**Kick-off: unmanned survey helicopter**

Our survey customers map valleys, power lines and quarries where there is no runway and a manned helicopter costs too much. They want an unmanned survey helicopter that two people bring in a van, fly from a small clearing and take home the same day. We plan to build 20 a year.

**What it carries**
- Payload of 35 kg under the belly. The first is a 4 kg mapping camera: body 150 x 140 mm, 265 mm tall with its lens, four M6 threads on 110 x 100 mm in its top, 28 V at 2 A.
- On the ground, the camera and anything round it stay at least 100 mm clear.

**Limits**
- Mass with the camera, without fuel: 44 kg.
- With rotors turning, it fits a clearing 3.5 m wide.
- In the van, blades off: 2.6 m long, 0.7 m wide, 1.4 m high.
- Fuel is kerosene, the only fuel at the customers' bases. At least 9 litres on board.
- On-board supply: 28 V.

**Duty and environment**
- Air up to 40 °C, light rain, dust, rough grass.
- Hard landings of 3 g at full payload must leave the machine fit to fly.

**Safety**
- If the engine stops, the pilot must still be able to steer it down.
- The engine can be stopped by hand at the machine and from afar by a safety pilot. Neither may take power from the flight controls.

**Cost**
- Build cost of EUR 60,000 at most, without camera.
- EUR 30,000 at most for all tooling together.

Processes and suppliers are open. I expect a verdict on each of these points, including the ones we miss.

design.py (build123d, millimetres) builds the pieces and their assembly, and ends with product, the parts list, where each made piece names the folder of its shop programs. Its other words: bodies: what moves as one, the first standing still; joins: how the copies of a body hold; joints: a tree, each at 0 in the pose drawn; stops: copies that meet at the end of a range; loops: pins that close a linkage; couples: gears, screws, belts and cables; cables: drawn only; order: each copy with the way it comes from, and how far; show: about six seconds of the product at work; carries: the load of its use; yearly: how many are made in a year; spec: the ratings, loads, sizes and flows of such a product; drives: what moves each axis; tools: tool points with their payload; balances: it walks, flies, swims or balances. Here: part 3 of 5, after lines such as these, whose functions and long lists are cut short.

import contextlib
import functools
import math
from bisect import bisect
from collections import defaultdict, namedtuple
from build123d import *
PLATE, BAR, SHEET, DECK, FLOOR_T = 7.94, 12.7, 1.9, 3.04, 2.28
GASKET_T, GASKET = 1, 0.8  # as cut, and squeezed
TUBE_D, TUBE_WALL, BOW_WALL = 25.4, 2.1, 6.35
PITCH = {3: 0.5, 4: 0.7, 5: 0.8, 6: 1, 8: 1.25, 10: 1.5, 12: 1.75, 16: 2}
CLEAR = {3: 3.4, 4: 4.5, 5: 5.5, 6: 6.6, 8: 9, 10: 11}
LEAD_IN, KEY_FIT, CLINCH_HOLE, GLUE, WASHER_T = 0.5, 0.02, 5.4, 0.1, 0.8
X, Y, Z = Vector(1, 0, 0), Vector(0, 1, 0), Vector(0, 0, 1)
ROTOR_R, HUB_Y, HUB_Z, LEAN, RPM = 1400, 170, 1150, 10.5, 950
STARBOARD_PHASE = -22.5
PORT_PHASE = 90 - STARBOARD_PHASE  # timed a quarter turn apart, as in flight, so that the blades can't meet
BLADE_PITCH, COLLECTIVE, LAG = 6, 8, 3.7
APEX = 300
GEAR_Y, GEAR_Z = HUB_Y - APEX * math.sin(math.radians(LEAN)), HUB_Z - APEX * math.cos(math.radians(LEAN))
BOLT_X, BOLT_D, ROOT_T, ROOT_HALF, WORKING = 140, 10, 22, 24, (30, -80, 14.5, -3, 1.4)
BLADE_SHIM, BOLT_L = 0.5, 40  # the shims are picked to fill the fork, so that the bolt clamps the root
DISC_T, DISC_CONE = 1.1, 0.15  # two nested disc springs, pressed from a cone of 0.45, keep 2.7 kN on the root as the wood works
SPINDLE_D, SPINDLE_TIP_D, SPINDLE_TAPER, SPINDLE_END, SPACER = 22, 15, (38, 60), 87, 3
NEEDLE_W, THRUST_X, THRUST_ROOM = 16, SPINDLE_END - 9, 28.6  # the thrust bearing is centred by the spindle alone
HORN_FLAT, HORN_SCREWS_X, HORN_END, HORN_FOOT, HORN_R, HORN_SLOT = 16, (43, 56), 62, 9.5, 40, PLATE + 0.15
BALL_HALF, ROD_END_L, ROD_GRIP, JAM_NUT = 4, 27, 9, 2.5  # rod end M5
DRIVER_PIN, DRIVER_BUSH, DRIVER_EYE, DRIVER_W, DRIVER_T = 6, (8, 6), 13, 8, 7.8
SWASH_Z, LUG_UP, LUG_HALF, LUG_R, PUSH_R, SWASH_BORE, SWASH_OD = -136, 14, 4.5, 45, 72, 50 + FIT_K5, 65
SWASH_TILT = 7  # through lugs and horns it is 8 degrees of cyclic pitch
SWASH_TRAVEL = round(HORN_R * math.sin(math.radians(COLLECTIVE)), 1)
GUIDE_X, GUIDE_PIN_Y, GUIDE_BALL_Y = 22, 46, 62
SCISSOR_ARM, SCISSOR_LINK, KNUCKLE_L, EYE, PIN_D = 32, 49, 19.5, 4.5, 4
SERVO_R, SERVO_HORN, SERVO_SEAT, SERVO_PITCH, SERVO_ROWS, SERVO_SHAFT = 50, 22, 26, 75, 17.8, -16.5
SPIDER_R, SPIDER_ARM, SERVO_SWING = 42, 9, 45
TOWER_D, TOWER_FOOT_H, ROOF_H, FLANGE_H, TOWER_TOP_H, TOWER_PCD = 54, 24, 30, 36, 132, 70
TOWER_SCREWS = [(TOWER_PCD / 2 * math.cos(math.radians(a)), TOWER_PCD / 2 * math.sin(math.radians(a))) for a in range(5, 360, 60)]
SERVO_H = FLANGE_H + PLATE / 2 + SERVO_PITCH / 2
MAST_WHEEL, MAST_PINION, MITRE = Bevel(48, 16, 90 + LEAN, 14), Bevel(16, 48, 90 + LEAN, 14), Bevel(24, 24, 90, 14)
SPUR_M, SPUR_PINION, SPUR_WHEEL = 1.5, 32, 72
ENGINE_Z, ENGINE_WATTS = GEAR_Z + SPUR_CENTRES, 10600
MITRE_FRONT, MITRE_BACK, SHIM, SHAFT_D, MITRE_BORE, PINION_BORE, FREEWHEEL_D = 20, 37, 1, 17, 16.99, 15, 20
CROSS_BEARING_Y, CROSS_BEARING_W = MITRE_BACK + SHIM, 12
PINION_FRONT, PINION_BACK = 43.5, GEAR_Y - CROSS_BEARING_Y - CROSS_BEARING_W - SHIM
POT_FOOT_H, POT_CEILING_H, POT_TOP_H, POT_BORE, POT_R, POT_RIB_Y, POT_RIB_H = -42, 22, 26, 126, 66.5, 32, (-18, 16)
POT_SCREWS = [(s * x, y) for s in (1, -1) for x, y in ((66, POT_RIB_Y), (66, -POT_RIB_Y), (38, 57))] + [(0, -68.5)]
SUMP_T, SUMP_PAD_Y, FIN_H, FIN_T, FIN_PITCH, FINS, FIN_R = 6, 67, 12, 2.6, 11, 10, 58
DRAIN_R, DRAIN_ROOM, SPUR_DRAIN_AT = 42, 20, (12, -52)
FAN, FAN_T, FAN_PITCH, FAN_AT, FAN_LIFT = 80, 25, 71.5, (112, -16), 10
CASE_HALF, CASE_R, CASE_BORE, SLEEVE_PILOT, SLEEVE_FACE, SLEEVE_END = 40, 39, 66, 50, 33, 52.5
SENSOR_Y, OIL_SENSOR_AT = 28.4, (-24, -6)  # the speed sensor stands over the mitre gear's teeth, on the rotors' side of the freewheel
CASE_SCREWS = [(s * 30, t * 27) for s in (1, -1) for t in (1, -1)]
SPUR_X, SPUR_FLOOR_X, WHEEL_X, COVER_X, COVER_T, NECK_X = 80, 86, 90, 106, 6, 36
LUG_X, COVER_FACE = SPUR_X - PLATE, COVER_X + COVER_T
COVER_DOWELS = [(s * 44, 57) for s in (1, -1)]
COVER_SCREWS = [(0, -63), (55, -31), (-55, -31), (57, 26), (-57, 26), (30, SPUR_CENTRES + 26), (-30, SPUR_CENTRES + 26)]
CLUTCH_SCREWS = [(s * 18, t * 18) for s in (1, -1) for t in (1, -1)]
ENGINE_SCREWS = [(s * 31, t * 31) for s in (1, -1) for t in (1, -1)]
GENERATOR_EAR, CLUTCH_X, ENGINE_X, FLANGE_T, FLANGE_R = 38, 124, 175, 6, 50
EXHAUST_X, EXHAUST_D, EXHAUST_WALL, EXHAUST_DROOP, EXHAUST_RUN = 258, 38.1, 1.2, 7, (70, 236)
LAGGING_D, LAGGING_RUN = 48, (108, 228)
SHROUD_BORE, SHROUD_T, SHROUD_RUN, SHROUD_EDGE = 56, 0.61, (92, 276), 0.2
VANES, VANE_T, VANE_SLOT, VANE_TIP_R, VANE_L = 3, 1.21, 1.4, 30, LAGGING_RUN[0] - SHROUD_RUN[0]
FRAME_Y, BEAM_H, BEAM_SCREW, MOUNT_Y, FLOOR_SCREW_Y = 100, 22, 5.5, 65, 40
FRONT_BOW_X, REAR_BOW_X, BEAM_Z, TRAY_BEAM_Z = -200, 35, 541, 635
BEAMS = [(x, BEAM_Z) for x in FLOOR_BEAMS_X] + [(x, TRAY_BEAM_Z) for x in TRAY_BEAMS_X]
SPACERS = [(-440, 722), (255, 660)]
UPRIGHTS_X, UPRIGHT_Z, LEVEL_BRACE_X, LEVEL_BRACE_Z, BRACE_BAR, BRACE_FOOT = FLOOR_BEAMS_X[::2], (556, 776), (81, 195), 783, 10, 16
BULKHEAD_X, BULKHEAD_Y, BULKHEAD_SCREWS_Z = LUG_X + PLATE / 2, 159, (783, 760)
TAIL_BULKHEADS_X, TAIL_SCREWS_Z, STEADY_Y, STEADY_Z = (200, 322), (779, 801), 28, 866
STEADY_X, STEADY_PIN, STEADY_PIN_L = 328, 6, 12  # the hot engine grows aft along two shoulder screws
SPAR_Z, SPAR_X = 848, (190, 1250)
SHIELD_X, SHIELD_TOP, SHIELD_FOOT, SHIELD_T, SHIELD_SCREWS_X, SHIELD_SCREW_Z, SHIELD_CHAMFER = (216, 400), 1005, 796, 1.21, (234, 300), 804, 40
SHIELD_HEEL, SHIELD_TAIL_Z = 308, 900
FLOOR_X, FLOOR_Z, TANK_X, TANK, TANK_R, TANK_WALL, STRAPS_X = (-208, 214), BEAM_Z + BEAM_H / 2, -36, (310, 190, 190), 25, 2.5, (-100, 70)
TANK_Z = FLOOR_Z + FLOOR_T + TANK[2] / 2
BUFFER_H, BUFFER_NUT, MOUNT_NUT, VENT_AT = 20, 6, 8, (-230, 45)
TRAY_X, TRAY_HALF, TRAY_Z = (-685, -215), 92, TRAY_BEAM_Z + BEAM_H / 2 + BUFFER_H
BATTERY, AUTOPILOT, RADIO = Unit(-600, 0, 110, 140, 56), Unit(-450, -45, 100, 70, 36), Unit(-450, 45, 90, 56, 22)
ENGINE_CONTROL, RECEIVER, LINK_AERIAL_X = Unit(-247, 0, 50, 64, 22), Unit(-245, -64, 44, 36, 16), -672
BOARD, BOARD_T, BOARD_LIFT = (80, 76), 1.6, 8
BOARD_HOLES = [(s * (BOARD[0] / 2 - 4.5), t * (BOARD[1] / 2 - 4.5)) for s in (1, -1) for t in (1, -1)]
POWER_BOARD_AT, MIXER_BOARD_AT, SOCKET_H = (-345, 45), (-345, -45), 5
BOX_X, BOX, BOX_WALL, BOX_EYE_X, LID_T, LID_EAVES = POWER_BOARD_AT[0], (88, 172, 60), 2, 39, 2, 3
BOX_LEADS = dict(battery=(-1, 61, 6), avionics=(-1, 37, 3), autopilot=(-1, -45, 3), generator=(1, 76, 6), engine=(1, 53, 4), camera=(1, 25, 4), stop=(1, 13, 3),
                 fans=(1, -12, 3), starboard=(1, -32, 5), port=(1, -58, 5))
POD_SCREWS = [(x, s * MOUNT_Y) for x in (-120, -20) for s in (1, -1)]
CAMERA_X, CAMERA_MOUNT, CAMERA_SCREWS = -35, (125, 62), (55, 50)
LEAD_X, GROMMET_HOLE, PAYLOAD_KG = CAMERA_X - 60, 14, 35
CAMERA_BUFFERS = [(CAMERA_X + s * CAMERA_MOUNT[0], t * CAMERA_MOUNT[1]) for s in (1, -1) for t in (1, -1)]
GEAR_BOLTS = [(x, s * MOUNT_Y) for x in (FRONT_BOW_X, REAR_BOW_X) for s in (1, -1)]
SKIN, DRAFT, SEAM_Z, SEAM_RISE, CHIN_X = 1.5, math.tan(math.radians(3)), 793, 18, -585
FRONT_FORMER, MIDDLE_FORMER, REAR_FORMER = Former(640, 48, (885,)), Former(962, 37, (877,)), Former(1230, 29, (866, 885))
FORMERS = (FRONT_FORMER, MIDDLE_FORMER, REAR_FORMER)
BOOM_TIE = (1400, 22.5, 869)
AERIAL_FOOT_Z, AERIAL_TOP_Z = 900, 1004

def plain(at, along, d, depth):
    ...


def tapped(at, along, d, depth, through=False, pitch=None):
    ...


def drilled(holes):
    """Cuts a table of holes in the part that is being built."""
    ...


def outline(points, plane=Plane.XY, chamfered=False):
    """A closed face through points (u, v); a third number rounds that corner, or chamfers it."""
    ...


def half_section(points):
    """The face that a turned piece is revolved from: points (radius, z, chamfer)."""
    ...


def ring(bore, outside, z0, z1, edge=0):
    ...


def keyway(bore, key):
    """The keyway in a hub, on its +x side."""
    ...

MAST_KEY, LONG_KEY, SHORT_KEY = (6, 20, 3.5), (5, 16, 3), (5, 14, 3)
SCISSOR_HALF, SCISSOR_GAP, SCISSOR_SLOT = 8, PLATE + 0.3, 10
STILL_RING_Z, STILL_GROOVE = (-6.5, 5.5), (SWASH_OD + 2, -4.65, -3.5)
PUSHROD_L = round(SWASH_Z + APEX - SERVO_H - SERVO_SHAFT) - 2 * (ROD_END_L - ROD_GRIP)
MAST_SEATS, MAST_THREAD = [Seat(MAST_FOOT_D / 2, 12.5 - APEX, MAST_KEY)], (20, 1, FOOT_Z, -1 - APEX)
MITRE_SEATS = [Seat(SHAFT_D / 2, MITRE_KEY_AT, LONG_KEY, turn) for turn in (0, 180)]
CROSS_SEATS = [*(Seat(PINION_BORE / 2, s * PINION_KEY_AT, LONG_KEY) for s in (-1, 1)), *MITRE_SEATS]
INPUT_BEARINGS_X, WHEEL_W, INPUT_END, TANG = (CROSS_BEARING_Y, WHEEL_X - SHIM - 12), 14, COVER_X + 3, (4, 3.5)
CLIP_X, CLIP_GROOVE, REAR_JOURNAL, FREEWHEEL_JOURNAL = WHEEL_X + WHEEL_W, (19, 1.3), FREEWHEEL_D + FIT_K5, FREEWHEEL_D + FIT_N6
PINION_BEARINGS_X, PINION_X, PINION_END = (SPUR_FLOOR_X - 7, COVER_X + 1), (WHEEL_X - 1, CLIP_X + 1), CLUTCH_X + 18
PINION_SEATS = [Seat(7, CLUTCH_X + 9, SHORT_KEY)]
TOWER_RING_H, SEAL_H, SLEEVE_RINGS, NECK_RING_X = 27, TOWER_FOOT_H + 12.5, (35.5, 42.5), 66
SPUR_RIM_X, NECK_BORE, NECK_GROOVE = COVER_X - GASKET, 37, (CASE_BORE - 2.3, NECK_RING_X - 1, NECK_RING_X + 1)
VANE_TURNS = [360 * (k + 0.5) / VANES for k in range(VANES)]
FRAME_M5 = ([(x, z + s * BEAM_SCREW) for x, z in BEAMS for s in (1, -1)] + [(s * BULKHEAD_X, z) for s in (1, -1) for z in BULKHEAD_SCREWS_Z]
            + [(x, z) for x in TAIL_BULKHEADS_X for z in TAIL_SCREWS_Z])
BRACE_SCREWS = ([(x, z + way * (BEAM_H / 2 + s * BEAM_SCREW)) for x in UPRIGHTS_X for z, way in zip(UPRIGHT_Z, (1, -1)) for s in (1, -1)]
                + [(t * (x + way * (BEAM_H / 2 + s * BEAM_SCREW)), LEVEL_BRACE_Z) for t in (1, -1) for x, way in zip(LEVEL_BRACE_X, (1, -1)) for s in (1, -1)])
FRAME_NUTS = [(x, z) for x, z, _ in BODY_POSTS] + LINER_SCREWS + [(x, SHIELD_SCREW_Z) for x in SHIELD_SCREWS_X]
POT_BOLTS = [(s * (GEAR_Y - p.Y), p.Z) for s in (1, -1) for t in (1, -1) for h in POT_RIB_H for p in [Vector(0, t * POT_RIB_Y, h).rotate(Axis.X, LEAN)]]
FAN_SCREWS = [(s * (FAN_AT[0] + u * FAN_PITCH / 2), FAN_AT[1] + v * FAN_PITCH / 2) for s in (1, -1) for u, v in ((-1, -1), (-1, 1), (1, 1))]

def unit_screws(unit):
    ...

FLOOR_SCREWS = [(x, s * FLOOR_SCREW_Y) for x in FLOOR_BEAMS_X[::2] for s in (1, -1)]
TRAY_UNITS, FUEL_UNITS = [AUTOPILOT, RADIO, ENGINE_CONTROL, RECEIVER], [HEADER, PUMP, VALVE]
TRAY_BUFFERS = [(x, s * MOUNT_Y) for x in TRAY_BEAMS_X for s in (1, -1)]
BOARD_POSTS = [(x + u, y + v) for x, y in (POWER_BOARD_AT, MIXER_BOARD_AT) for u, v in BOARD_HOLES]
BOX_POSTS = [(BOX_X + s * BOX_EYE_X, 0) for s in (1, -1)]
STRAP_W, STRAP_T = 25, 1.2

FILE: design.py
def make_board_box():  # with the tray as its floor, it keeps rain and grit off both boards
    length, width, height = BOX
    with BuildPart() as box:
        with BuildSketch():
            RectangleRounded(length + 2 * BOX_WALL, width + 2 * BOX_WALL, 2 * BOX_WALL)
            RectangleRounded(length, width, BOX_WALL, mode=Mode.SUBTRACT)
        extrude(amount=height)
        with BuildSketch():
            with GridLocations(2 * BOX_EYE_X, 0, 2, 1):
                RectangleRounded(12, 12, 3)
                Circle(4.3, mode=Mode.SUBTRACT)
        extrude(amount=BOARD_LIFT - 2)
        for end, y, d in BOX_LEADS.values():
            with Locations((end * length / 2, y, height)):
                Box(4 * BOX_WALL, d + 0.4, 2 * (d + 0.4), mode=Mode.SUBTRACT)
    return box.part


def make_box_lid():  # clear, so that the boards' lamps and fuses can be seen
    with BuildPart() as lid:
        with BuildSketch():
            RectangleRounded(*(size + 2 * (BOX_WALL + LID_EAVES) for size in BOX[:2]), 2 * BOX_WALL + LID_EAVES)
            with GridLocations(2 * BOX_EYE_X, 0, 2, 1):
                Circle(CLEAR[4] / 2, mode=Mode.SUBTRACT)
        extrude(amount=LID_T)
    return lid.part


PAYLOAD_HOLES = [tapped((x, y, DECK), -Z, 4, DECK, True) for x, y in POD_SCREWS]


def make_payload_plate():
    x0, x1 = FRONT_BOW_X - 9, CAMERA_X + CAMERA_MOUNT[0] + 12
    with BuildPart() as plate:
        with BuildSketch():
            with Locations(((x0 + x1) / 2, 0)):
                RectangleRounded(x1 - x0, 2 * MOUNT_Y + 20, 9)
            with Locations(((FRONT_BOW_X + REAR_BOW_X) / 2, 0)):
                RectangleRounded(REAR_BOW_X - FRONT_BOW_X - 40, 84, 15, mode=Mode.SUBTRACT)
            with Locations(*GEAR_BOLTS, *CAMERA_BUFFERS):
                Circle(CLEAR[6] / 2, mode=Mode.SUBTRACT)
        extrude(amount=DECK)
        drilled(PAYLOAD_HOLES)
    return plate.part


CAMERA_BOLTS = [(s * CAMERA_SCREWS[0], t * CAMERA_SCREWS[1]) for s in (1, -1) for t in (1, -1)]


def make_camera_cradle():
    with BuildPart() as cradle:
        with BuildSketch():
            RectangleRounded(2 * CAMERA_MOUNT[0] + 24, 2 * CAMERA_MOUNT[1] + 24, 12)
            with GridLocations(112, 0, 2, 1):
                RectangleRounded(96, 68, 12, mode=Mode.SUBTRACT)
            with Locations(*CAMERA_BOLTS, *[(x - CAMERA_X, y) for x, y in CAMERA_BUFFERS]):
                Circle(CLEAR[6] / 2, mode=Mode.SUBTRACT)
        extrude(amount=DECK)
    return cradle.part


TANK_NECK = plain((0, 0, TANK[2] / 2), -Z, 24, TANK_WALL + 1)


def tank_form(wall):
    with BuildPart(mode=Mode.PRIVATE) as form:
        Box(*(size - 2 * wall for size in TANK))
        fillet(form.edges(), TANK_R - wall)
    return form.part


def make_tank():
    with BuildPart() as tank:
        add(tank_form(0))
        add(tank_form(TANK_WALL), mode=Mode.SUBTRACT)
        drilled([TANK_NECK])
    return tank.part


SHIELD_Y, SHIELD_BEND, SHIELD_HOLE = FRAME_Y + SHEET, 1.5, 68
SHIELD_HOLE_Z = ENGINE_Z - SHIELD_Y * math.tan(math.radians(EXHAUST_DROOP))


def make_heat_shield():  # left bright, so that it turns the engine's radiation back from the skins
    def hood(t, foot):
        y, z, cut = SHIELD_Y + t, SHIELD_TOP + t, SHIELD_CHAMFER + t * (1 - math.tan(math.pi / 8))
        half = [(y, foot), (y, z - cut, SHIELD_BEND + t), (y - cut, z, SHIELD_BEND + t)]
        return outline(half + [(-p[0], *p[1:]) for p in half[::-1]], Plane.YZ.offset(SHIELD_X[0]))
    with BuildPart() as shield:
        extrude(hood(SHIELD_T, SHIELD_FOOT), amount=SHIELD_X[1] - SHIELD_X[0])
        extrude(hood(0, SHIELD_FOOT - 1), amount=SHIELD_X[1] - SHIELD_X[0], mode=Mode.SUBTRACT)
        extrude(outline([(SHIELD_HEEL, SHIELD_FOOT), (SHIELD_X[1], SHIELD_FOOT), (SHIELD_X[1], SHIELD_TAIL_Z)], Plane.XZ), amount=120, both=True, mode=Mode.SUBTRACT)
        drilled([plain((EXHAUST_X, -120, SHIELD_HOLE_Z), Y, SHIELD_HOLE, 240), *(plain((x, -120, SHIELD_SCREW_Z), Y, CLEAR[4], 240) for x in SHIELD_SCREWS_X)])
    return shield.part


def bare_board():
    with BuildPart(mode=Mode.PRIVATE) as board:
        with BuildSketch():
            Rectangle(*BOARD)
            with Locations(*BOARD_HOLES):
                Circle(1.6, mode=Mode.SUBTRACT)
        extrude(amount=BOARD_T)
    return board.part


def make_power_board():
    with BuildPart() as board:
        add(bare_board())
    return board.part


def make_mixer_board():
    with BuildPart() as board:
        add(bare_board())
    return board.part


# Standard parts

BOTTOM = (Align.CENTER, Align.CENTER, Align.MIN)
CAP_HEADS = {3: (5.5, 2.5), 4: (7, 3), 5: (8.5, 4), 6: (10, 5), 8: (13, 6), 10: (16, 8)}
BUTTON_HEADS = {3: (5.7, 1.65, 2), 4: (7.6, 2.2, 2.5), 5: (9.5, 2.75, 3), 6: (10.5, 3.3, 4)}


def turned(points):
    with BuildPart() as part:
        revolve(half_section(points), Axis.Z)
    return part.part


def headed(d, length, head, key):
    with BuildPart() as screw:
        revolve(half_section([(0, -length), (d / 2, -length, 0.12 * d), (d / 2, 0), *head, (0, head[-1][1])]), Axis.Z)
        with BuildSketch(Plane.XY.offset(head[-1][1])):
            RegularPolygon(key / 2, 6, major_radius=False)
        extrude(amount=-0.55 * head[-1][1], mode=Mode.SUBTRACT)
    return screw.part


def make_cap_screw(d, length):
    across, key = CAP_HEADS[d]
    return headed(d, length, [(across / 2, 0), (across / 2, d, 0.08 * d)], key)


def make_button_screw(d, length):
    across, high, key = BUTTON_HEADS[d]
    return headed(d, length, [(across / 2, 0), (across / 2, 0.15 * high), (0.45 * across, 0.4 * high), (0.2 * across + 0.2, high)], key)


Shoulder = namedtuple("Shoulder", "d length thread thread_l neck neck_l relief head high key socket")
BLADE_BOLT, ENGINE_PIN = Shoulder(BOLT_D, BOLT_L, 8, 13, 6.25, 2.8, 2, 16, 4, 5, 3), Shoulder(STEADY_PIN, STEADY_PIN_L, 5, 9.5, 3.86, 2.4, 2, 10, 4.5, 3, 2.4)
DRIVER_SCREW = ENGINE_PIN._replace(d=DRIVER_PIN, length=2 * BALL_HALF, relief=1)

def make_shoulder_screw(s):
    """Its origin is at the shoulder's end."""
    top = s.length + s.high
    with BuildPart() as screw:
        revolve(half_section([(0, -s.thread_l), (s.thread / 2, -s.thread_l, 0.6 * PITCH[s.thread]), (s.thread / 2, -s.neck_l), (s.neck / 2, -s.neck_l), (s.neck / 2, 0), (s.d / 2, 0, 0.03 * s.d),
                              (s.d / 2, s.length - s.relief), (0.47 * s.d, s.length - s.relief), (0.47 * s.d, s.length), (s.head / 2, s.length), (s.head / 2, top, 0.04 * s.head), (0, top)]), Axis.Z)
        with BuildSketch(Plane.XY.offset(top)):
            RegularPolygon(s.key / 2, 6, major_radius=False)
        extrude(amount=-s.socket, mode=Mode.SUBTRACT)
    return screw.part


def make_disc_spring():
    return turned([(5.1, DISC_CONE), (10, 0), (10, DISC_T), (5.1, DISC_T + DISC_CONE)])


def make_clinch_nut():
    return turned([(2, -0.9), (CLINCH_HOLE / 2, -0.9), (CLINCH_HOLE / 2, 0), (3.95, 0), (3.95, 2), (2, 2)])


def make_nut(d, flats, high, collar=0):
    with BuildPart() as nut:
        with BuildSketch():
            RegularPolygon(flats / 2, 6, major_radius=False)
        extrude(amount=high)
        if collar:
            Cylinder(0.46 * flats, high + collar, align=BOTTOM)
        Cylinder(d / 2, high + collar, align=BOTTOM, mode=Mode.SUBTRACT)
    return nut.part


def make_mast_nut():
    with BuildPart() as nut:
        revolve(half_section([(10, 0), (16, 0), (16, 6.5), (13.5, 6.5), (13.5, 9.6, 1), (10, 9.6)]), Axis.Z)
        with PolarLocations(16, 4):
            Box(4, 4, 14, mode=Mode.SUBTRACT)
    return nut.part


def make_pin(d, length):
    return turned(ring(0, d, 0, length, 0.1 * d))


def make_stud(d, length):
    return turned(ring(0, d, -length, 0, 0.12 * d))


def make_ring(bore, outside, width):
    return turned(ring(bore, outside, 0, width))


def make_inner_ring(bore, outside, width):
    return turned(ring(bore, bore + 0.32 * (outside - bore), 0, width))


def make_outer_ring(bore, outside, width, sealed=True):
    web, rim, recess = bore / 2 + 0.16 * (outside - bore) + 0.05, outside / 2 - 0.14 * (outside - bore), 0.3 if sealed else 0.25 * width
    return turned([(web, recess), (rim, recess), (rim, 0), (outside / 2, 0), (outside / 2, width), (rim, width), (rim, width - recess), (web, width - recess)])


NEEDLE_D, CUP_WALL = 2, 1


def make_needle_cup(bore):
    outside = bore / 2 + NEEDLE_D + CUP_WALL
    with BuildPart() as cup:
        Cylinder(outside, NEEDLE_W)
        fillet(cup.edges().filter_by(GeomType.CIRCLE), 0.8 * CUP_WALL)  # drawn and rolled over
        Cylinder(outside - CUP_WALL, NEEDLE_W - 2 * CUP_WALL, mode=Mode.SUBTRACT)
        Cylinder(bore / 2 + 0.2 * NEEDLE_D, NEEDLE_W, mode=Mode.SUBTRACT)  # the lips keep the cage in
    return Pos(0, 0, NEEDLE_W / 2) * cup.part


def make_needles(bore, count):
    middle, room = (bore + NEEDLE_D) / 2, NEEDLE_W - 2 * CUP_WALL
    with BuildPart() as needles:
        Cylinder(middle + 0.25 * NEEDLE_D, room - 0.2)  # the cage
        Cylinder(middle - 0.2 * NEEDLE_D, room, mode=Mode.SUBTRACT)
        with PolarLocations(middle, count):
            Cylinder(NEEDLE_D / 2 - 0.01, room - 0.4 * NEEDLE_D - 0.6)
    return Pos(0, 0, NEEDLE_W / 2) * needles.part


def make_thrust_housing_washer():
    return turned([(8, 0), (14, 0), (14, 3.2), (13, 3.2), (13, 5.8), (8.5, 5.8), (8.5, 3.2), (8, 3.2)])  # with its ring of balls


def make_thrust_shaft_washer():
    return turned(ring(SPINDLE_TIP_D, 28, 5.8, 9))


def make_lip_seal(d, outside):
    r, h = d / 2, (outside - d) / 2
    return turned([(r + 1.5, 0), (r + h, 0, 0.5), (r + h, 7, 0.5), (r + 0.75 * h, 7), (r + 0.72 * h, 2), (r + 2.1, 2), (r + 2.4, 6.6), (r + 1.6, 6.6), (r, 5), (r + 1.4, 2)])


def make_o_ring(bore):
    with BuildPart() as seal:
        Torus(bore / 2 + 0.75, 0.75)
    return seal.part


def make_key(key):
    with BuildPart() as part:
        with BuildSketch():
            SlotOverall(key[1], key[0])
        extrude(amount=key[0])
    return part.part


def make_clip(bore, outside, thick):
    with BuildPart() as clip:
        revolve(half_section(ring(bore, outside, 0, thick)), Axis.Z, revolution_arc=345)
    return clip.part


def make_circlip():
    inner, lug = CLIP_GROOVE[0] / 2, 3.8
    with BuildPart() as clip:
        with BuildSketch():
            with Locations((0, 0.5)):
                Circle(inner + 2.1)
            with Locations((-lug, -0.6 * inner), (lug, -0.6 * inner)):
                Rectangle(4, inner, align=(Align.CENTER, Align.MAX))
            Circle(inner + 4, mode=Mode.INTERSECT)
            Circle(inner, mode=Mode.SUBTRACT)
            Rectangle(2 * lug - 4, 2 * inner, align=(Align.CENTER, Align.MAX), mode=Mode.SUBTRACT)
            with Locations((-lug, -10.9), (lug, -10.9)):
                Circle(1, mode=Mode.SUBTRACT)
        extrude(amount=1.2)
    return clip.part


def make_rod_end():
    with BuildPart() as eye:
        Cylinder(8, 6, rotation=(90, 0, 0))
        revolve(half_section([(2.5, -ROD_END_L), (4.5, -ROD_END_L), (4.5, -11), (2.9, -7), (0, -7), (0, 11 - ROD_END_L), (2.5, 11 - ROD_END_L)]), Axis.Z)
        Sphere(5.58, mode=Mode.SUBTRACT)
    return eye.part


def make_ball(d, bore, width, turn=(0, 0, 0)):
    with BuildPart() as ball:
        Sphere(d / 2, rotation=turn)
        Cylinder(d, width, rotation=turn, mode=Mode.INTERSECT)
        Cylinder(bore / 2, width, rotation=turn, mode=Mode.SUBTRACT)
    return ball.part


def make_swash_socket():
    with BuildPart() as socket:
        Cylinder(21, 16)
        Sphere(17.78, mode=Mode.SUBTRACT)
    return socket.part


def make_standoff(d, flats, length, stud):
    with BuildPart() as standoff:
        with BuildSketch():
            RegularPolygon(flats / 2, 6, major_radius=False)
        extrude(amount=length)
        Cylinder(d / 2, stud, align=(Align.CENTER, Align.CENTER, Align.MAX))
        drilled([plain((0, 0, length), -Z, d, min(12, length - 1))])
    return standoff.part


BOOM_TIE_HOLES = [tapped((0, 0, s * BOOM_TIE[1]), -Z * s, 4, 10) for s in (1, -1)]


def make_boom_tie():
    with BuildPart() as tie:
        with BuildSketch():
            RegularPolygon(3.5, 6, major_radius=False)
        extrude(amount=BOOM_TIE[1], both=True)
        drilled(BOOM_TIE_HOLES)
    return tie.part


def make_buffer(d, stud, nut):
    return turned([(0, -stud), (3, -stud), (3, 0), (d / 2, 0), (d / 2, 2), (d / 2 - 1, BUFFER_H / 2), (d / 2, BUFFER_H - 2), (d / 2, BUFFER_H), (3, BUFFER_H), (3, BUFFER_H - nut), (0, BUFFER_H - nut)])


def make_grommet():
    r = GROMMET_HOLE / 2
    return turned([(r - 2, 2, 0.4), (r - 2, -SKIN - 2, 0.4), (r - 0.5, -SKIN - 2), (r + 0.8, -SKIN - 0.4), (r + 0.8, -SKIN), (r, -SKIN), (r, 0), (r + 2, 0), (r + 2, 2, 0.8)])


def make_plug(d, length, flats, high):
    with BuildPart() as plug:
        with BuildSketch():
            RegularPolygon(flats / 2, 6, major_radius=False)
        extrude(amount=high)
        Cylinder(d / 2, length, align=(Align.CENTER, Align.CENTER, Align.MAX))
    return plug.part


def make_bung(d, length, head, high):
    return turned([(0, -length), (d / 2, -length, 0.5), (d / 2, 0), (head / 2, 0), (head / 2, high, 1), (0, high)])


def make_strap(width, height, top_r, foot_r):
    def loop(t):
        return outline([(-width / 2 - t, -t, foot_r + t), (width / 2 + t, -t, foot_r + t), (width / 2 + t, height + t, top_r + t), (-width / 2 - t, height + t, top_r + t)], Plane.YZ)
    with BuildPart() as strap:
        extrude(loop(STRAP_T), amount=STRAP_W / 2, both=True)
        extrude(loop(0), amount=STRAP_W / 2, both=True, mode=Mode.SUBTRACT)
        with Locations((0, 0.2 * width, height + STRAP_T)):
            Box(STRAP_W + 4, 26, 3, align=BOTTOM)  # buckle
    return strap.part


# Bought units

SERVO_BACK, SERVO_PORTS = SERVO_SEAT + 45, ((-7, -25), (7, -12))
BUS_D, BUS_PITCH, BUS_PLUG_L, BUS_SOCKET_L = 12, 1, 8, 9  # the bus goes in and out by two M12 hybrid sockets to IEC 61076-2-113, with two 6 A contacts for each pole
SERVO_HOLES = [tapped((x, SERVO_BACK, z), -Y, BUS_D, BUS_SOCKET_L, True, BUS_PITCH) for x, z in SERVO_PORTS[1:]]


def make_servo():
    """In the mast's axes: x outward, y along its shaft, z up from the middle of the case."""
    with BuildPart() as servo:
        with BuildSketch(Plane.XZ.offset(11 - SERVO_SEAT)):
            RectangleRounded(30, 66, 2)
        extrude(amount=-56)
        with BuildSketch(Plane.XZ.offset(-SERVO_SEAT)):
            RectangleRounded(30, 83, 2)
            with GridLocations(SERVO_ROWS, SERVO_PITCH, 2, 2):
                Circle(CLEAR[4] / 2, mode=Mode.SUBTRACT)
        extrude(amount=-4)
        with Locations((0, SERVO_SEAT - 12, SERVO_SHAFT)):
            Cylinder(9, 2, rotation=(90, 0, 0))
        drilled([plain((0, SERVO_SEAT - 13, SERVO_SHAFT), Y, 8.06, 12), *SERVO_HOLES])
    return servo.part


SERVO_ARM_HOLES = [tapped((SERVO_HORN, BALL_HALF, 0), Y, 5, 8, True)]


def make_servo_arm():
    with BuildPart() as arm:
        with BuildSketch(Plane.XZ.offset(-BALL_HALF - 2)):
            Circle(7.5)
            SlotCenterPoint((SERVO_HORN / 2, 0), (SERVO_HORN, 0), 9.5)
        extrude(amount=-6)
        with Locations((SERVO_HORN, BALL_HALF + 1, 0)):
            Cylinder(3.8, 2, rotation=(90, 0, 0))
        with Locations((0, SERVO_SEAT - 8, 0)):
            Cylinder(4, 14, rotation=(90, 0, 0))
        drilled(SERVO_ARM_HOLES)
    return arm.part


ENGINE_HOLES = [tapped((s * STEADY_Y, STEADY_Z - ENGINE_Z, STEADY_X), Z, 5, 10, True) for s in (1, -1)]
EXHAUSTS = [Plane((0, 0, EXHAUST_X), x_dir=Z, z_dir=(X * s).rotate(Axis.Z, -s * EXHAUST_DROOP)) for s in (1, -1)]


def make_engine():
    """Along its own z: flange, reduction gear, exhaust collector, combustor, intake and starter."""
    with BuildPart() as engine:
        revolve(half_section([(7.03, ENGINE_X - 3), (31.98, ENGINE_X - 3, LEAD_IN), (31.98, ENGINE_X), (FLANGE_R, ENGINE_X), (FLANGE_R, ENGINE_X + FLANGE_T), (37, ENGINE_X + FLANGE_T), (37, 226), (56, 238, 2), (56, 302, 2),
                              (50, 308), (54, 314, 1), (54, 405, 6), (38, 424), (33, 436), (38, 450), (18, 450), (18, 488, 4), (0, 488), (0, ENGINE_X + 30), (7.03, ENGINE_X + 30)]), Axis.Z)
        for plane in EXHAUSTS:
            with BuildSketch(plane):
                Circle(EXHAUST_D / 2)
            extrude(amount=EXHAUST_RUN[0])
            with BuildSketch(plane.offset(EXHAUST_RUN[0])):
                Circle(EXHAUST_D / 2 - EXHAUST_WALL - 0.1)
            extrude(amount=18)
        drilled([plain(p.z_dir * 50 + p.origin, p.z_dir, EXHAUST_D - 5, 40) for p in EXHAUSTS])
        with Locations(*[(s * STEADY_Y, STEADY_Z - ENGINE_Z + 10, STEADY_X) for s in (1, -1)]):
            Box(14, 34, 10, align=BOTTOM)
        drilled(ENGINE_HOLES + [plain((x, y, ENGINE_X), Z, CLEAR[5], FLANGE_T) for x, y in ENGINE_SCREWS])
    return engine.part


def make_engine_shaft():
    with BuildPart() as shaft:
        revolve(half_section(ring(0, 14, PINION_END + 5, ENGINE_X + 30, LEAD_IN)), Axis.Z)
        with Locations((5.5, 0, ENGINE_X - 8)):
            Box(5, 14, 40, align=(Align.MIN, Align.CENTER, Align.MAX), mode=Mode.SUBTRACT)
    return shaft.part


DRUM_SCREW = tapped((0, 13, CLUTCH_X + 13), -Y, 5, 6.5, True)  # reached through a vent of the clutch housing


def make_clutch_drum():
    with BuildPart() as drum:
        revolve(half_section([(7, CLUTCH_X), (13, CLUTCH_X), (13, PINION_END - 1), (30, PINION_END - 1, 1), (30, ENGINE_X - 8), (27.5, ENGINE_X - 8), (27.5, PINION_END + 2), (7, PINION_END + 2)]), Axis.Z)
        add(keyway(14, SHORT_KEY).moved(Pos(0, 0, CLUTCH_X)), mode=Mode.SUBTRACT)
        drilled([DRUM_SCREW])
    return drum.part


def make_clutch_shoes():
    with BuildPart() as shoes:
        with BuildSketch(Plane.XY.offset(PINION_END + 2)):
            Circle(27.5)
            with PolarLocations(22, 3):
                Rectangle(14, 4, mode=Mode.SUBTRACT)
            Circle(7.02, mode=Mode.SUBTRACT)
            with Locations((5.52, 0)):
                Rectangle(3, 12, align=(Align.MIN, Align.CENTER))
        extrude(amount=ENGINE_X - 10 - PINION_END)
    return shoes.part


def make_generator():
    with BuildPart() as generator:
        revolve(half_section([(4.03, COVER_FACE - 2), (11.98, COVER_FACE - 2), (11.98, COVER_FACE), (30, COVER_FACE), (30, COVER_FACE + 46, 3), (0, COVER_FACE + 46), (0, COVER_FACE + 25), (4.03, COVER_FACE + 25)]), Axis.Z)
        with BuildSketch(Plane.XY.offset(COVER_FACE)):
            SlotCenterToCenter(2 * GENERATOR_EAR, 14)
            Circle(10, mode=Mode.SUBTRACT)
        extrude(amount=4)
        drilled([plain((s * GENERATOR_EAR, 0, COVER_FACE), Z, CLEAR[4], 4) for s in (1, -1)])
    return generator.part


def make_generator_shaft():
    with BuildPart() as shaft:
        revolve(half_section(ring(0, 8, INPUT_END - TANG[1] + 0.3, COVER_FACE + 25)), Axis.Z)
        with Locations(*[(0, s * (TANG[0] / 2 + 1.97), INPUT_END - 5) for s in (1, -1)]):
            Box(10, 4, 11, mode=Mode.SUBTRACT)
    return shaft.part


def make_fan():
    with BuildPart() as fan:
        with BuildSketch():
            RectangleRounded(FAN, FAN, 4)
            Circle(FAN / 2 - 1.8, mode=Mode.SUBTRACT)
            Circle(17.5)
            with GridLocations(FAN_PITCH, FAN_PITCH, 2, 2):
                Circle(CLEAR[4] / 2, mode=Mode.SUBTRACT)
        extrude(amount=FAN_T)
        with PolarLocations(27.5, 5):
            with Locations((0, 0, FAN_T / 2)):
                Box(22.4, 14, 1.2, rotation=(50, 0, 0))
    return fan.part


def make_exhaust_clamp():
    with BuildPart() as band:
        Cylinder(EXHAUST_D / 2 + 0.8, 22)
        with Locations((0, EXHAUST_D / 2 + 3, 0)):
            Box(18, 8, 16)
        Cylinder(EXHAUST_D / 2, 22, mode=Mode.SUBTRACT)
    return band.part


def make_exhaust_lagging():
    return turned(ring(37, LAGGING_D, *LAGGING_RUN, 1))


def unit_holes(unit):
    return [tapped((x - unit.x, y - unit.y, 0), Z, 4, 8) for x, y in unit_screws(unit)]


def make_unit(unit, screwed=True):
    with BuildPart() as box:
        with BuildSketch():
            RectangleRounded(unit.length, unit.width, 4)
        extrude(amount=unit.height)
        chamfer(box.edges().group_by(Axis.Z)[-1], 1.5)
        with Locations((unit.length / 2 - 9, 0, unit.height)):
            Box(10, unit.width - 10, SOCKET_H, align=BOTTOM)  # sockets
        if screwed:
            drilled(unit_holes(unit))
    return box.part


CAMERA_HOLES = [tapped((x, y, 0), -Z, 6, 12) for x, y in CAMERA_BOLTS]
LENS_DOWN = 265


def make_camera():
    with BuildPart() as camera:
        with BuildSketch():
            RectangleRounded(150, 140, 14)
        extrude(amount=-150)
        revolve(half_section([(0, -150), (56, -150), (56, -175, 2), (46, -175), (46, 20 - LENS_DOWN), (52, 12 - LENS_DOWN), (52, -LENS_DOWN), (44, -LENS_DOWN), (36, 10 - LENS_DOWN), (0, 6 - LENS_DOWN)]), Axis.Z)
        drilled(CAMERA_HOLES)
    return camera.part


def make_aerial():
    top = AERIAL_TOP_Z - AERIAL_FOOT_Z
    return turned([(0, -10), (2.5, -10), (2.5, 0), (4, 0), (4, top - 16), (19, top - 14), (19, top - 7), (12, top - 1), (0, top)])


def make_link_aerial():
    return turned([(0, -8), (3, -8, 0.5), (3, 0), (6, 0), (6, 12), (4.5, 16), (4, 82, 2), (0, 82)])


# Where each copy lies, and the order in which it goes in. Every screw in a tapped hole is locked: with thread locker, which also seals those that
# reach the oil, or with a nylon patch next to the ABS skins. Only the screws in the ends of shafts and studs are listed as glued

PLACES, BODIES, STEPS = defaultdict(list), defaultdict(list), [[]]
JOINS, JOINTS, LOOPS, STOPS, DRIVES = [], [], [], [], []
WORLD = Location()


def spot(place, *point):
    return [round(v, 4) for v in (place * Pos(*point or (0, 0, 0))).position]


def heading(place, way):
    return [round(v, 6) for v in ((place * Pos(way)).position - place.position).normalized()]


def facing(origin, z_dir, x_dir=None):
    return Plane(origin, x_dir=x_dir, z_dir=z_dir).location


def along_x(x, z):
    return facing((x, 0, z), X, Y)


def up(z):
    return Pos(0, 0, z)


def put(piece, place, body="frame", **joins):
    PLACES[piece].append(place)
    copy = f"{piece}-{len(PLACES[piece])}"
    BODIES[body].append(copy)
    JOINS.extend([copy, other, kind] for kind, other in joins.items())
    return copy


def step(copies, way, travel):
    """The travel is a length along the way, or a list of moves from the copies' place outward."""
    STEPS[-1].append({"put": copies, "path": travel} if isinstance(travel, list) else {"put": copies, "from": way, "travel": travel})


def moves(place, *legs):
    return [[round(v * leg.length, 3) for v in heading(place, leg)] for leg in legs]


def fit(piece, place, way=Z, travel=40, body="frame", **joins):
    """Adds a copy that comes from the given way in its own axes."""
    copy = put(piece, place, body, **joins)
    step([copy], heading(place, way), travel)
    return copy


def wrap(piece, place, how, body="frame", **joins):
    copy = put(piece, place, body, **joins)
    STEPS[-1].append({"put": [copy], "in_place": how})
    return copy


def screws(piece, places, body="frame", travel=None):
    travel = travel or int(piece.split("x")[-1]) + 2
    return [fit(piece, place, Z, travel, body) for place in places]


def bearing(size, place, way, travel, inner_body, outer_body="frame"):
    rings = [put(f"{size} inner ring", place, inner_body), put(f"{size} outer ring", place, outer_body)]
    step(rings, heading(place, way), travel)
    return rings


def needle_bearing(size, place, way, travel, inner_body, outer_body, housing):
    step([put(f"{size} cup", place, outer_body, press=housing), put(f"{size} needles", place, inner_body)], heading(place, way), travel)


def pressed(*pairs):
    JOINS.extend([a, b, "press"] for a, b in pairs)


def keyed(shaft, key_seat, body):
    radius, z, (width, length, depth), turn = key_seat
    return fit(f"Key {width}x{length}", shaft[1] * Rot(0, 0, turn) * facing((radius - depth, 0, z), X, Z), Z, 6, body, press=shaft[0])


@contextlib.contextmanager
def aside(name, way, travel):
    """What is fitted inside is built as a group, which then goes in as one."""
    STEPS.append([])
    yield
    steps = STEPS.pop()
    STEPS[-1].append({"group": name, "steps": steps})
    step([f"@{name}"], way, travel)


def joint(name, kind, on, place, axis=Z, **more):
    JOINTS.append({"name": name, "type": kind, "on": on, "moves": name, "at": spot(place), "axis": heading(place, axis), **more})


Rotor = namedtuple("Rotor", "side mast phase pitch")
PORT_MAST = Pos(0, -HUB_Y, HUB_Z) * Rot(LEAN, 0, 0)
ROTORS = [Rotor("port", PORT_MAST, PORT_PHASE, BLADE_PITCH), Rotor("starboard", Rot(0, 0, 180) * PORT_MAST, STARBOARD_PHASE, 180 - BLADE_PITCH)]
CROSS, INPUT, ENGINE = facing((0, 0, GEAR_Z), Y, Z), along_x(0, GEAR_Z), along_x(0, ENGINE_Z)
PINION_SHAFT, INPUT_TURNED = ENGINE * Rot(0, 0, 180 / SPUR_PINION), INPUT * Rot(0, 0, 180 / MITRE.teeth)
SIDES, FLIP = (-1, 1), Rot(180, 0, 0)


def outside(x, y, z):
    """A screw's place on either flank, with its head outward."""
    return [facing((x, s * y, z), Y * s) for s in SIDES]


def fit_mitre(shaft, place, way, travel, body):
    for seat in MITRE_SEATS:
        keyed((shaft, place), seat, body)
    fit("Mitre gear", place, way, travel, body, press=shaft)


def shaft_end(shaft, place, body):
    fit("Large washer M6", place, Z, 10, body)
    fit("Cap screw M6x16", place * up(1.5), Z, 18, body, glue=shaft)


def fit_cross_shaft():
    fit("Gear case", Pos(0, 0, GEAR_Z))
    with aside("cross shaft", heading(CROSS, Z), 125):
        shaft = fit("Cross shaft", CROSS, body="cross shaft")
        fit_mitre(shaft, CROSS, Z, 55, "cross shaft")
        fit("Shim 17", CROSS * up(MITRE_BACK), Z, 40, "cross shaft")
    for s, seat in zip(SIDES, CROSS_SEATS):
        outward, inward = facing((0, 0, GEAR_Z), Y * s, Z), facing((0, s * GEAR_Y, GEAR_Z), -Y * s, Z)
        with aside(f"sleeve {s + 1}", heading(outward, Z), 45):
            sleeve = fit("Bearing sleeve", outward)
            inner, outer = bearing("6203", outward * up(CROSS_BEARING_Y), -Z, 20, "cross shaft")
            for size, z in zip((63, 47), SLEEVE_RINGS):
                fit(f"O-ring {size}", outward * up(z), Z, 20)
        pressed((inner, shaft), (outer, sleeve))
        fit("Shim 15", outward * up(CROSS_BEARING_Y + CROSS_BEARING_W), Z, 30, "cross shaft")
        keyed((shaft, CROSS), seat, "cross shaft")
        fit("Mast pinion", inward, -Z, 30, "cross shaft")
        shaft_end(shaft, outward * up(GEAR_Y - PINION_FRONT), "cross shaft")
    fit("Breather", Pos(0, 0, GEAR_Z + CASE_R), Z, 10)
    fit("Speed sensor", facing((-CASE_R, SENSOR_Y, GEAR_Z), -X), Z, 10)
    fit("Oil sensor", facing((-CASE_R, OIL_SENSOR_AT[0], GEAR_Z + OIL_SENSOR_AT[1]), -X), Z, 10)
    fit("Sight glass", facing((-CASE_R, 0, GEAR_Z), -X), Z, 10)
    joint("cross shaft", "hinge", "frame", CROSS)


def fit_mast(rotor):
    foot, head, body = rotor.mast * up(-APEX), rotor.mast * Rot(0, 0, rotor.phase), f"{rotor.side} rotor"
    with aside(f"{rotor.side} mast", [0, math.copysign(1, foot.position.Y), 0], 45):
        tower = fit("Tower", foot)
        fit("Mast seal", foot * up(SEAL_H + 7) * FLIP, Z, 25, press=tower)
        lower, upper = bearing("6005", foot * up(TOWER_FOOT_H), -Z, 15, body), bearing("6005-2RS", foot * up(TOWER_TOP_H - 12), Z, 15, body)
        mast = fit("Mast", head, Z, 145, body)
        pressed((lower[0], mast), (upper[0], mast), (lower[1], tower), (upper[1], tower))
        fit("O-ring 51", foot * up(TOWER_RING_H), -Z, 40)
        keyed((mast, head), MAST_SEATS[0], body)
        fit("Mast housing", foot, -Z, 45)
        fit("Servo spider", foot * up(FLANGE_H), Z, 255)
        screws("Cap screw M5x20", [foot * Pos(x, y, FLANGE_H + PLATE) for x, y in TOWER_SCREWS])
        fit("Mast wheel", head * up(-APEX), -Z, 70, body)
        fit("Mast nut", head * up(-APEX) * FLIP, Z, 45, body)
        fit("Sump gasket", foot * up(POT_FOOT_H - (GASKET + GASKET_T) / 2), -Z, 10)
        floor = foot * up(POT_FOOT_H - GASKET - SUMP_T)
        fit("Sump cover", floor, -Z, 10)
        screws("Cap screw M4x14", [floor * Pos(x, y) * FLIP for x, y in POT_SCREWS])
        fit("Drain plug", floor * Pos(0, -DRAIN_R) * FLIP, Z, 22)
    joint(body, "hinge", "frame", rotor.mast)


def fit_input():
    with aside("input shaft", heading(INPUT, Z), 75):
        case = fit("Spur case", INPUT)
        rear = bearing("Input bearing", INPUT * up(INPUT_BEARINGS_X[1]), Z, 30, "input shaft")
        shaft = fit("Input shaft", INPUT_TURNED, -Z, 80, "input shaft")
        front = bearing("6303", INPUT * up(INPUT_BEARINGS_X[0]), -Z, 35, "input shaft")
        fit("Shim 17", INPUT * up(MITRE_BACK), -Z, 20, "input shaft")
        fit_mitre(shaft, INPUT_TURNED, -Z, 20, "input shaft")
        shaft_end(shaft, INPUT * up(MITRE_FRONT) * FLIP, "input shaft")
        fit("O-ring 63", INPUT * up(NECK_RING_X), -Z, 55)
    screws("Sealing screw M5x25", [INPUT * Pos(x, y, SPUR_FLOOR_X) for x, y in CASE_SCREWS])
    fit("Shim 20", INPUT * up(WHEEL_X - SHIM), Z, 25, "input shaft")
    with aside("spur wheel", heading(INPUT, Z), 25):
        wheel = fit("Spur wheel", INPUT, body="input shaft")
        freewheel = bearing("Freewheel", INPUT * up(WHEEL_X), Z, 17, "input shaft", "input shaft")
    fit("Circlip 20", INPUT * up(CLIP_X), Z, 10, "input shaft", snap=shaft)
    for x, y in COVER_DOWELS:
        fit("Dowel 4x16", INPUT * Pos(x, y, COVER_FACE - 17), Z, 15, press=case)
    fit("Spur gasket", INPUT * up(SPUR_RIM_X - (GASKET_T - GASKET) / 2), Z, 45)
    with aside("spur cover", heading(INPUT, Z), 45):
        cover = fit("Spur cover", INPUT)
        tail = bearing("6902", ENGINE * up(PINION_BEARINGS_X[1]), -Z, 12, "engine shaft")
        pinion = fit("Pinion shaft", PINION_SHAFT, -Z, 40, "engine shaft")
        nose = bearing("6902", ENGINE * up(PINION_BEARINGS_X[0]), -Z, 10, "engine shaft")
        fit("Pinion seal", ENGINE * up(CLUTCH_X - 1) * FLIP, -Z, 30, press=cover)
    pressed((front[0], shaft), (rear[0], shaft), (front[1], case), (rear[1], case), (freewheel[0], shaft), (freewheel[1], wheel), (nose[0], pinion), (tail[0], pinion), (tail[1], cover))
    screws("Cap screw M4x16", [INPUT * Pos(x, y, COVER_FACE) for x, y in COVER_SCREWS])
    fit("Drain plug", INPUT * Pos(*SPUR_DRAIN_AT, COVER_FACE), Z, 10)
    step([put("Generator", INPUT), put("Generator shaft", INPUT_TURNED, "input shaft")], heading(INPUT, Z), 15)
    screws("Cap screw M4x10", [INPUT * Pos(s * GENERATOR_EAR, 0, COVER_FACE + 4) for s in SIDES])
    keyed((pinion, PINION_SHAFT), PINION_SEATS[0], "engine shaft")
    fit("Clutch housing", ENGINE, Z, 35)
    screws("Cap screw M4x10", [ENGINE * Pos(x, y, COVER_FACE + 5) for x, y in CLUTCH_SCREWS])
    step([put("Clutch drum", PINION_SHAFT, "engine shaft"), put("Clutch shoes", PINION_SHAFT, "engine shaft")], heading(ENGINE, Z), 55)
    fit("Set screw M5x6", PINION_SHAFT * facing(DRUM_SCREW.at, Y), Z, 40, "engine shaft")
    joint("input shaft", "hinge", "frame", INPUT * up(INPUT_BEARINGS_X[1]))
    joint("engine shaft", "hinge", "frame", ENGINE * up(WHEEL_X))


def fan_place(s):
    return facing((-SPUR_X - FAN_LIFT, s * FAN_AT[0], GEAR_Z + FAN_AT[1]), -X, Y)


def fit_fans():
    posts = [facing((-SPUR_X, y, GEAR_Z + z), -X) for y, z in FAN_SCREWS]
    for post in posts:
        fit(f"Standoff M4x{FAN_LIFT}", post, Z, 8)
    for s in SIDES:
        fit("Fan", fan_place(s), Z, 10)
    screws("Button screw M4x30", [post * up(FAN_LIFT + FAN_T) for post in posts])


def fit_gearbox():
    with aside("gearbox", [0, 0, 1], 70):
        fit_cross_shaft()
        for rotor in ROTORS:
            fit_mast(rotor)
        for s in SIDES:
            fit("Gearbox bulkhead", along_x(s * BULKHEAD_X - PLATE / 2, GEAR_Z), Z * s, 20)
            screws("Cap screw M5x16", [facing((s * SPUR_X, y, GEAR_Z + z), X * s) for y, z in POT_BOLTS])
        fit_input()
        fit_fans()
    screws("Button screw M5x12", [p for s in SIDES for z in BULKHEAD_SCREWS_Z for p in outside(s * BULKHEAD_X, FRAME_Y + SHEET, z)])


def fit_unit(piece, unit, deck, thickness):
    fit(piece, Pos(unit.x, unit.y, deck + thickness), Z, 10)
    screws("Button screw M4x8" if thickness < DECK else "Button screw M4x10", [Pos(x, y, deck) * FLIP for x, y in unit_screws(unit)])


def screw_side_frame(k):
    screws("Button screw M5x12", [outside(x, FRAME_Y + SHEET, z)[k] for x, z in FRAME_M5 if abs(x) != BULKHEAD_X])
    screws("Button screw M4x10", [outside(x, FRAME_Y + SHEET, z)[k] for x, z in SPACERS])


def fit_side_frame(s):
    side = fit("Side frame", facing((0, s * (FRAME_Y + SHEET / 2) + SHEET / 2, 0), -Y, X))
    for x, z in FRAME_NUTS:
        fit("Clinch nut M4", facing((x, s * FRAME_Y, z), -Y * s), Z, 5, press=side)


def fit_frame():
    fit_side_frame(-1)
    for x, z in BEAMS:
        fit("Cross beam", along_x(x - BAR / 2, z), X, 10)
    for x, z in SPACERS:
        fit("Frame spacer", facing((x, 0, z), Y), Z, 10)
    for x in TAIL_BULKHEADS_X:
        fit("Tail bulkhead", along_x(x - PLATE / 2, SPAR_Z), X, 10)
    screw_side_frame(0)
    fit_fuel_system()
    with aside("starboard frame", [0, 1, 0], 10):
        fit_side_frame(1)
    screw_side_frame(1)
    for x in UPRIGHTS_X:
        fit("Upright brace", along_x(x - PLATE / 2, sum(UPRIGHT_Z) / 2), Y, 265)
    for s in SIDES:
        fit("Level brace", facing((s * sum(LEVEL_BRACE_X) / 2, 0, LEVEL_BRACE_Z - PLATE / 2), Z, Y), Z, 100)
    screws("Button screw M5x12", [p for x, z in BRACE_SCREWS for p in outside(x, FRAME_Y + SHEET, z)])


def fit_fuel_system():
    with aside("tank floor", None, moves(WORLD, Z * 8, Y * 200)):
        floor = fit("Tank floor", up(FLOOR_Z))
        for piece, unit in zip(("Header tank", "Fuel pump", "Fuel valve"), FUEL_UNITS):
            fit_unit(piece, unit, FLOOR_Z, FLOOR_T)
    screws("Button screw M4x10", [Pos(x, y, FLOOR_Z + FLOOR_T) for x, y in FLOOR_SCREWS])
    tank = fit("Tank", Pos(TANK_X, 0, TANK_Z), Y, 200)
    fit("Tank bung", Pos(TANK_X, 0, TANK_Z + TANK[2] / 2), Z, 20, press=tank)
    for x in STRAPS_X:
        JOINS.append([wrap("Tank strap", Pos(x, 0, FLOOR_Z), "tied", tie=tank), floor, "tie"])


def fit_avionics():
    deck = TRAY_Z + DECK
    for x, y in TRAY_BUFFERS:
        fit("Buffer", Pos(x, y, TRAY_Z - BUFFER_H), Z, 20)
    with aside("tray", [-1, 0, 0], 345):
        tray = fit("Avionics tray", up(TRAY_Z))
        for piece, unit in zip(("Autopilot", "Radio", "Engine controller", "Receiver"), TRAY_UNITS):
            fit_unit(piece, unit, TRAY_Z, DECK)
        fit("Link aerial", Pos(LINK_AERIAL_X, 0, deck), Z, 10)
        for x, y in BOARD_POSTS:
            fit("Standoff M3x8", Pos(x, y, deck), Z, 8)
        for piece, at in (("Power board", POWER_BOARD_AT), ("Mixer board", MIXER_BOARD_AT)):
            fit(piece, Pos(*at, deck + BOARD_LIFT), Z, 10)
        screws("Button screw M3x6", [Pos(x, y, deck + BOARD_LIFT + BOARD_T) for x, y in BOARD_POSTS])
    screws("Button screw M6x8", [Pos(x, y, deck) for x, y in TRAY_BUFFERS])
    for x, y in BOX_POSTS:
        fit(f"Standoff M4x{BOX[2]}", Pos(x, y, deck), Z, 8)
    fit("Board box", Pos(BOX_X, 0, deck), Z, 110)
    fit("Box lid", Pos(BOX_X, 0, deck + BOX[2]), Z, 50)
    screws("Button screw M4x8", [Pos(x, y, deck + BOX[2] + LID_T) for x, y in BOX_POSTS])
    battery = fit("Battery", Pos(BATTERY.x, BATTERY.y, deck), Z, 10)
    JOINS.append([wrap("Battery strap", Pos(BATTERY.x, BATTERY.y, TRAY_Z), "tied", tie=battery), tray, "tie"])

def fit_tail():
    fit("Tail spar", up(SPAR_Z), X, 145)
    head = 30 - math.sqrt((TUBE_D / 2 - TUBE_WALL) ** 2 - 1.5 ** 2)
    screws("Set screw M4x30", [Pos(x, 0, SPAR_Z + head) for x in TAIL_BULKHEADS_X])
    for piece, former in zip(("Front former", "Middle former", "Rear former"), FORMERS):
        fit(piece, along_x(former.x - PLATE / 2, SPAR_Z), Z, SPAR_X[1] - former.x + 10)
        screws("Set screw M4x30", [Pos(former.x, 0, SPAR_Z - head) * FLIP])
    fit("Aerial", Pos(MIDDLE_FORMER.x, 0, AERIAL_FOOT_Z), Z, 15)


def fit_engine():
    step([put("Engine", ENGINE), put("Engine shaft", PINION_SHAFT, "engine shaft")], heading(ENGINE, Z), 40)
    screws("Hex bolt M5x12", [ENGINE * Pos(x, y, ENGINE_X + FLANGE_T) for x, y in ENGINE_SCREWS])
    screws("Engine pin", [facing((STEADY_X, s * STEADY_Y, STEADY_Z), -X) for s in SIDES], travel=24)
    outlets = [ENGINE * plane.location for plane in EXHAUSTS]
    bands = [fit("Exhaust clamp", outlet * up(EXHAUST_RUN[0]), Z, 35, clamp="Engine-1") for outlet in outlets]
    fit("Heat shield", WORLD, Z, 215)
    screws("Button screw M4x6", [p for x in SHIELD_SCREWS_X for p in outside(x, SHIELD_Y + SHIELD_T, SHIELD_SCREW_Z)])
    for side, outlet, band in zip(("starboard", "port"), outlets, bands):
        with aside(f"{side} exhaust", heading(outlet, Z), 50):  # TIG welded: the vanes to the pipe, then the shroud to their tips, from outside
            pipe = fit("Exhaust pipe", outlet, clamp=band)
            vanes = [fit("Shroud vane", outlet * Rot(0, 0, turn) * facing((EXHAUST_D / 2, VANE_T / 2, SHROUD_RUN[0]), -Y, X), X, 10, weld=pipe) for turn in VANE_TURNS]
            shroud = fit("Exhaust shroud", outlet, Z, 160)
            JOINS.extend([shroud, vane, "weld"] for vane in vanes)
        fit("Exhaust lagging", outlet, Z, 180, press=pipe)


# A ball's seat has its origin at the ball's centre, and its z toward the head of the bolt.

def eye_place(seat, toward):
    away = (seat.position - toward).normalized()
    return facing(seat.position, away, Vector(heading(seat, Z)).cross(away))


def jam_nut(seat, toward, link):
    fit("Thin nut M5", eye_place(seat, toward) * up(-ROD_END_L - JAM_NUT), Z, 15, link)


def ball_joint(seat, toward, link, owner):
    return [put("Rod end", eye_place(seat, toward), link), put("Rod end ball", seat * Rot(90, 0, 0), owner)]


def rod_end(seat, toward, link, owner):
    """Screws a rod end, with its jam nut, onto the rod that comes from the given point."""
    jam_nut(seat, toward, link)
    step(ball_joint(seat, toward, link, owner), heading(eye_place(seat, toward), Z), 12)


def ball_bolt(seat, body, then=()):
    screws("Cap screw M5x16", [seat * up(BALL_HALF)], body, moves(seat, Z * 17) + list(then))


def rod_place(seats, length):
    low, high = (seat.position for seat in seats)
    return facing((low + high) / 2, high - low) * up(-length / 2)


def ball_loop(link, owner, seat):
    LOOPS.append({"between": [link, owner], "type": "ball", "at": spot(seat), "axis": heading(seat, Z)})


def fit_pushrod(name, seats, owners, way_out):
    with aside(name, None, way_out):
        fit("Pushrod", rod_place(seats, PUSHROD_L), body=name)
        for seat, other, owner in zip(seats, seats[::-1], owners):
            rod_end(seat, other.position, name, owner)
    for seat, owner in zip(seats, owners):
        ball_bolt(seat, owner, way_out)
    joint(name, "ball", owners[0], seats[0])
    ball_loop(name, owners[1], seats[1])


def fit_scissor(name, pin, seat, lug, owners):
    """Two hinged links from a pin to a ball, with the knee outward; the pin's z is its axis and its x points outward."""
    ball = (pin.inverse() * seat).position
    spread = math.degrees(math.acos((SCISSOR_ARM ** 2 + ball.length ** 2 - SCISSOR_LINK ** 2) / (2 * SCISSOR_ARM * ball.length)))
    aim = math.degrees(math.atan2(ball.Y, ball.X))
    arm = pin * Rot(0, 0, aim - math.copysign(spread, aim))
    knee = (arm * Pos(SCISSOR_ARM, 0)).position
    link = facing(knee, heading(pin, Z), seat.position - knee)
    with aside(name, heading(arm, X), 15):
        knuckle = fit("Knuckle", link * up(-PLATE / 2), body=f"{name} link")
        fit("Stud M5x22", link * facing((SCISSOR_LINK - ROD_END_L + ROD_GRIP, 0, 0), X), Z, 15, f"{name} link", glue=knuckle)  # thread locker
        rod_end(seat, knee, f"{name} link", owners[1])
        fit("Scissor arm", arm * Rot(90, 0, 0) * up(-PLATE / 2), -X, 15, f"{name} arm")
        fit("Dowel 4x16", link * up(-SCISSOR_HALF), Z, 18, f"{name} link", press=knuckle)
    fit("Dowel 4x16", pin * up(-SCISSOR_HALF), Z, 60, owners[0], press=lug)
    ball_bolt(seat, owners[1])
    joint(f"{name} arm", "hinge", owners[0], pin)
    joint(f"{name} link", "hinge", f"{name} arm", link)
    ball_loop(f"{name} link", owners[1], seat)


def servo_places(rotor):
    return [rotor.mast * Rot(0, 0, 90 * k) * Pos(SERVO_R, 0, SERVO_H - APEX) for k in range(4)]


def bus_order(rotor):
    """The servos as the bus passes them, from the foremost round the mast."""
    places, front = servo_places(rotor), 1 if rotor.side == "port" else 3
    return places[front:] + places[:front]


def fit_controls(rotor):
    side, mast, head = rotor.side, rotor.mast, rotor.mast * Rot(0, 0, rotor.phase)
    slider, rotating, still = (f"{side} {name}" for name in ("collective", "cyclic", "still ring"))
    spider = fit("Servo spider", mast * up(FLANGE_H + SERVO_PITCH - APEX), Z, 180)
    for k, place in enumerate(servo_places(rotor), 1):
        name, shaft = f"{side} servo {k}", place * up(SERVO_SHAFT)
        unit = [put("Servo", place), put("Servo arm", shaft, name)]
        step(unit, heading(place, X), 35)
        screws("Cap screw M4x12", [place * facing((s * SERVO_ROWS / 2, SERVO_SEAT + 4, t * SERVO_PITCH / 2), Y) for s in SIDES for t in SIDES], travel=75)
        joint(name, "hinge", "frame", shaft * Pos(0, SERVO_SEAT - 8), -Y, range=[-SERVO_SWING, SERVO_SWING])
        DRIVES.append({"joint": name, "by": unit, "rated": 4, "peak": 6, "speed": 500})
    fit("Bus terminator", bus_order(rotor)[-1] * facing((SERVO_PORTS[1][0], SERVO_BACK, SERVO_PORTS[1][1]), Y), Z, BUS_PLUG_L + 4)
    with aside(f"{side} swashplate", heading(mast, Z), 140):
        outer_ring = fit("Still ring", mast * up(SWASH_Z), body=still)
        inner, outer = bearing("Swash bearing", head * up(SWASH_Z - 3.5), -Z, 15, rotating, still)
        fit("Retaining ring 65", mast * up(SWASH_Z + STILL_GROOVE[1] + 0.05), -Z, 10, still, snap=outer_ring)
        inner_ring = fit("Rotating ring", head * up(SWASH_Z), Z, 20, rotating)
        fit("Retaining ring 50", head * up(SWASH_Z + STILL_GROOVE[1] + 0.05), -Z, 10, rotating, snap=inner_ring)
        step([put("Swash socket", head * up(SWASH_Z), rotating, press=inner_ring), put("Swash ball", head * up(SWASH_Z), slider)], heading(mast, -Z), 25)
        pressed((inner, inner_ring), (outer, outer_ring))
    joint(slider, "slide", f"{side} rotor", mast * up(SWASH_Z), range=[-SWASH_TRAVEL, SWASH_TRAVEL])
    joint(rotating, "ball", slider, mast * up(SWASH_Z), range=[-SWASH_TILT, SWASH_TILT])
    joint(still, "hinge", rotating, mast * up(SWASH_Z))
    for k, place in enumerate(servo_places(rotor), 1):
        seats = [place * facing((SERVO_HORN, 0, z), -Y, X) for z in (SERVO_SHAFT, SWASH_Z + APEX - SERVO_H)]
        fit_pushrod(f"{side} pushrod {k}", seats, (f"{side} servo {k}", still), moves(place, X * 25, Z * 200))
    fit_scissor(f"{side} guide", mast * facing((GUIDE_X, GUIDE_PIN_Y, FLANGE_H + SERVO_PITCH + PLATE / 2 - APEX), X, Y), mast * facing((GUIDE_X, GUIDE_BALL_Y, SWASH_Z), X, Y), spider, ("frame", still))
    for link, low, high in head_links(rotor):
        step(ball_joint(low, high.position, link, rotating), None, moves(low, Z * 2) + moves(mast, Z * 20))
        ball_bolt(low, rotating)


def blade_places(rotor):
    return [rotor.mast * Rot(0, 0, rotor.phase + 180 * k) * Rot(rotor.pitch, 0, 0) for k in range(2)]


def grip_places(rotor):
    """The horns trail, so that they sink as the pitch rises and the other rotor's trailing edge comes down over them"""
    return [blade * FLIP for blade in blade_places(rotor)]


def head_links(rotor):
    """The driver and the pitch link, each with its seats on the swashplate and on the horn."""
    head, links = rotor.mast * Rot(0, 0, rotor.phase), []
    for kind, place in zip(("driver", "pitch"), grip_places(rotor)):
        horn = place * facing((0, HORN_R, 0), -X, Y)
        s = math.copysign(1, (head.inverse() * horn).position.Y)
        links.append((f"{rotor.side} {kind} link", head * facing((0, s * LUG_R, SWASH_Z + LUG_UP), Y * s, X), horn))
    return links
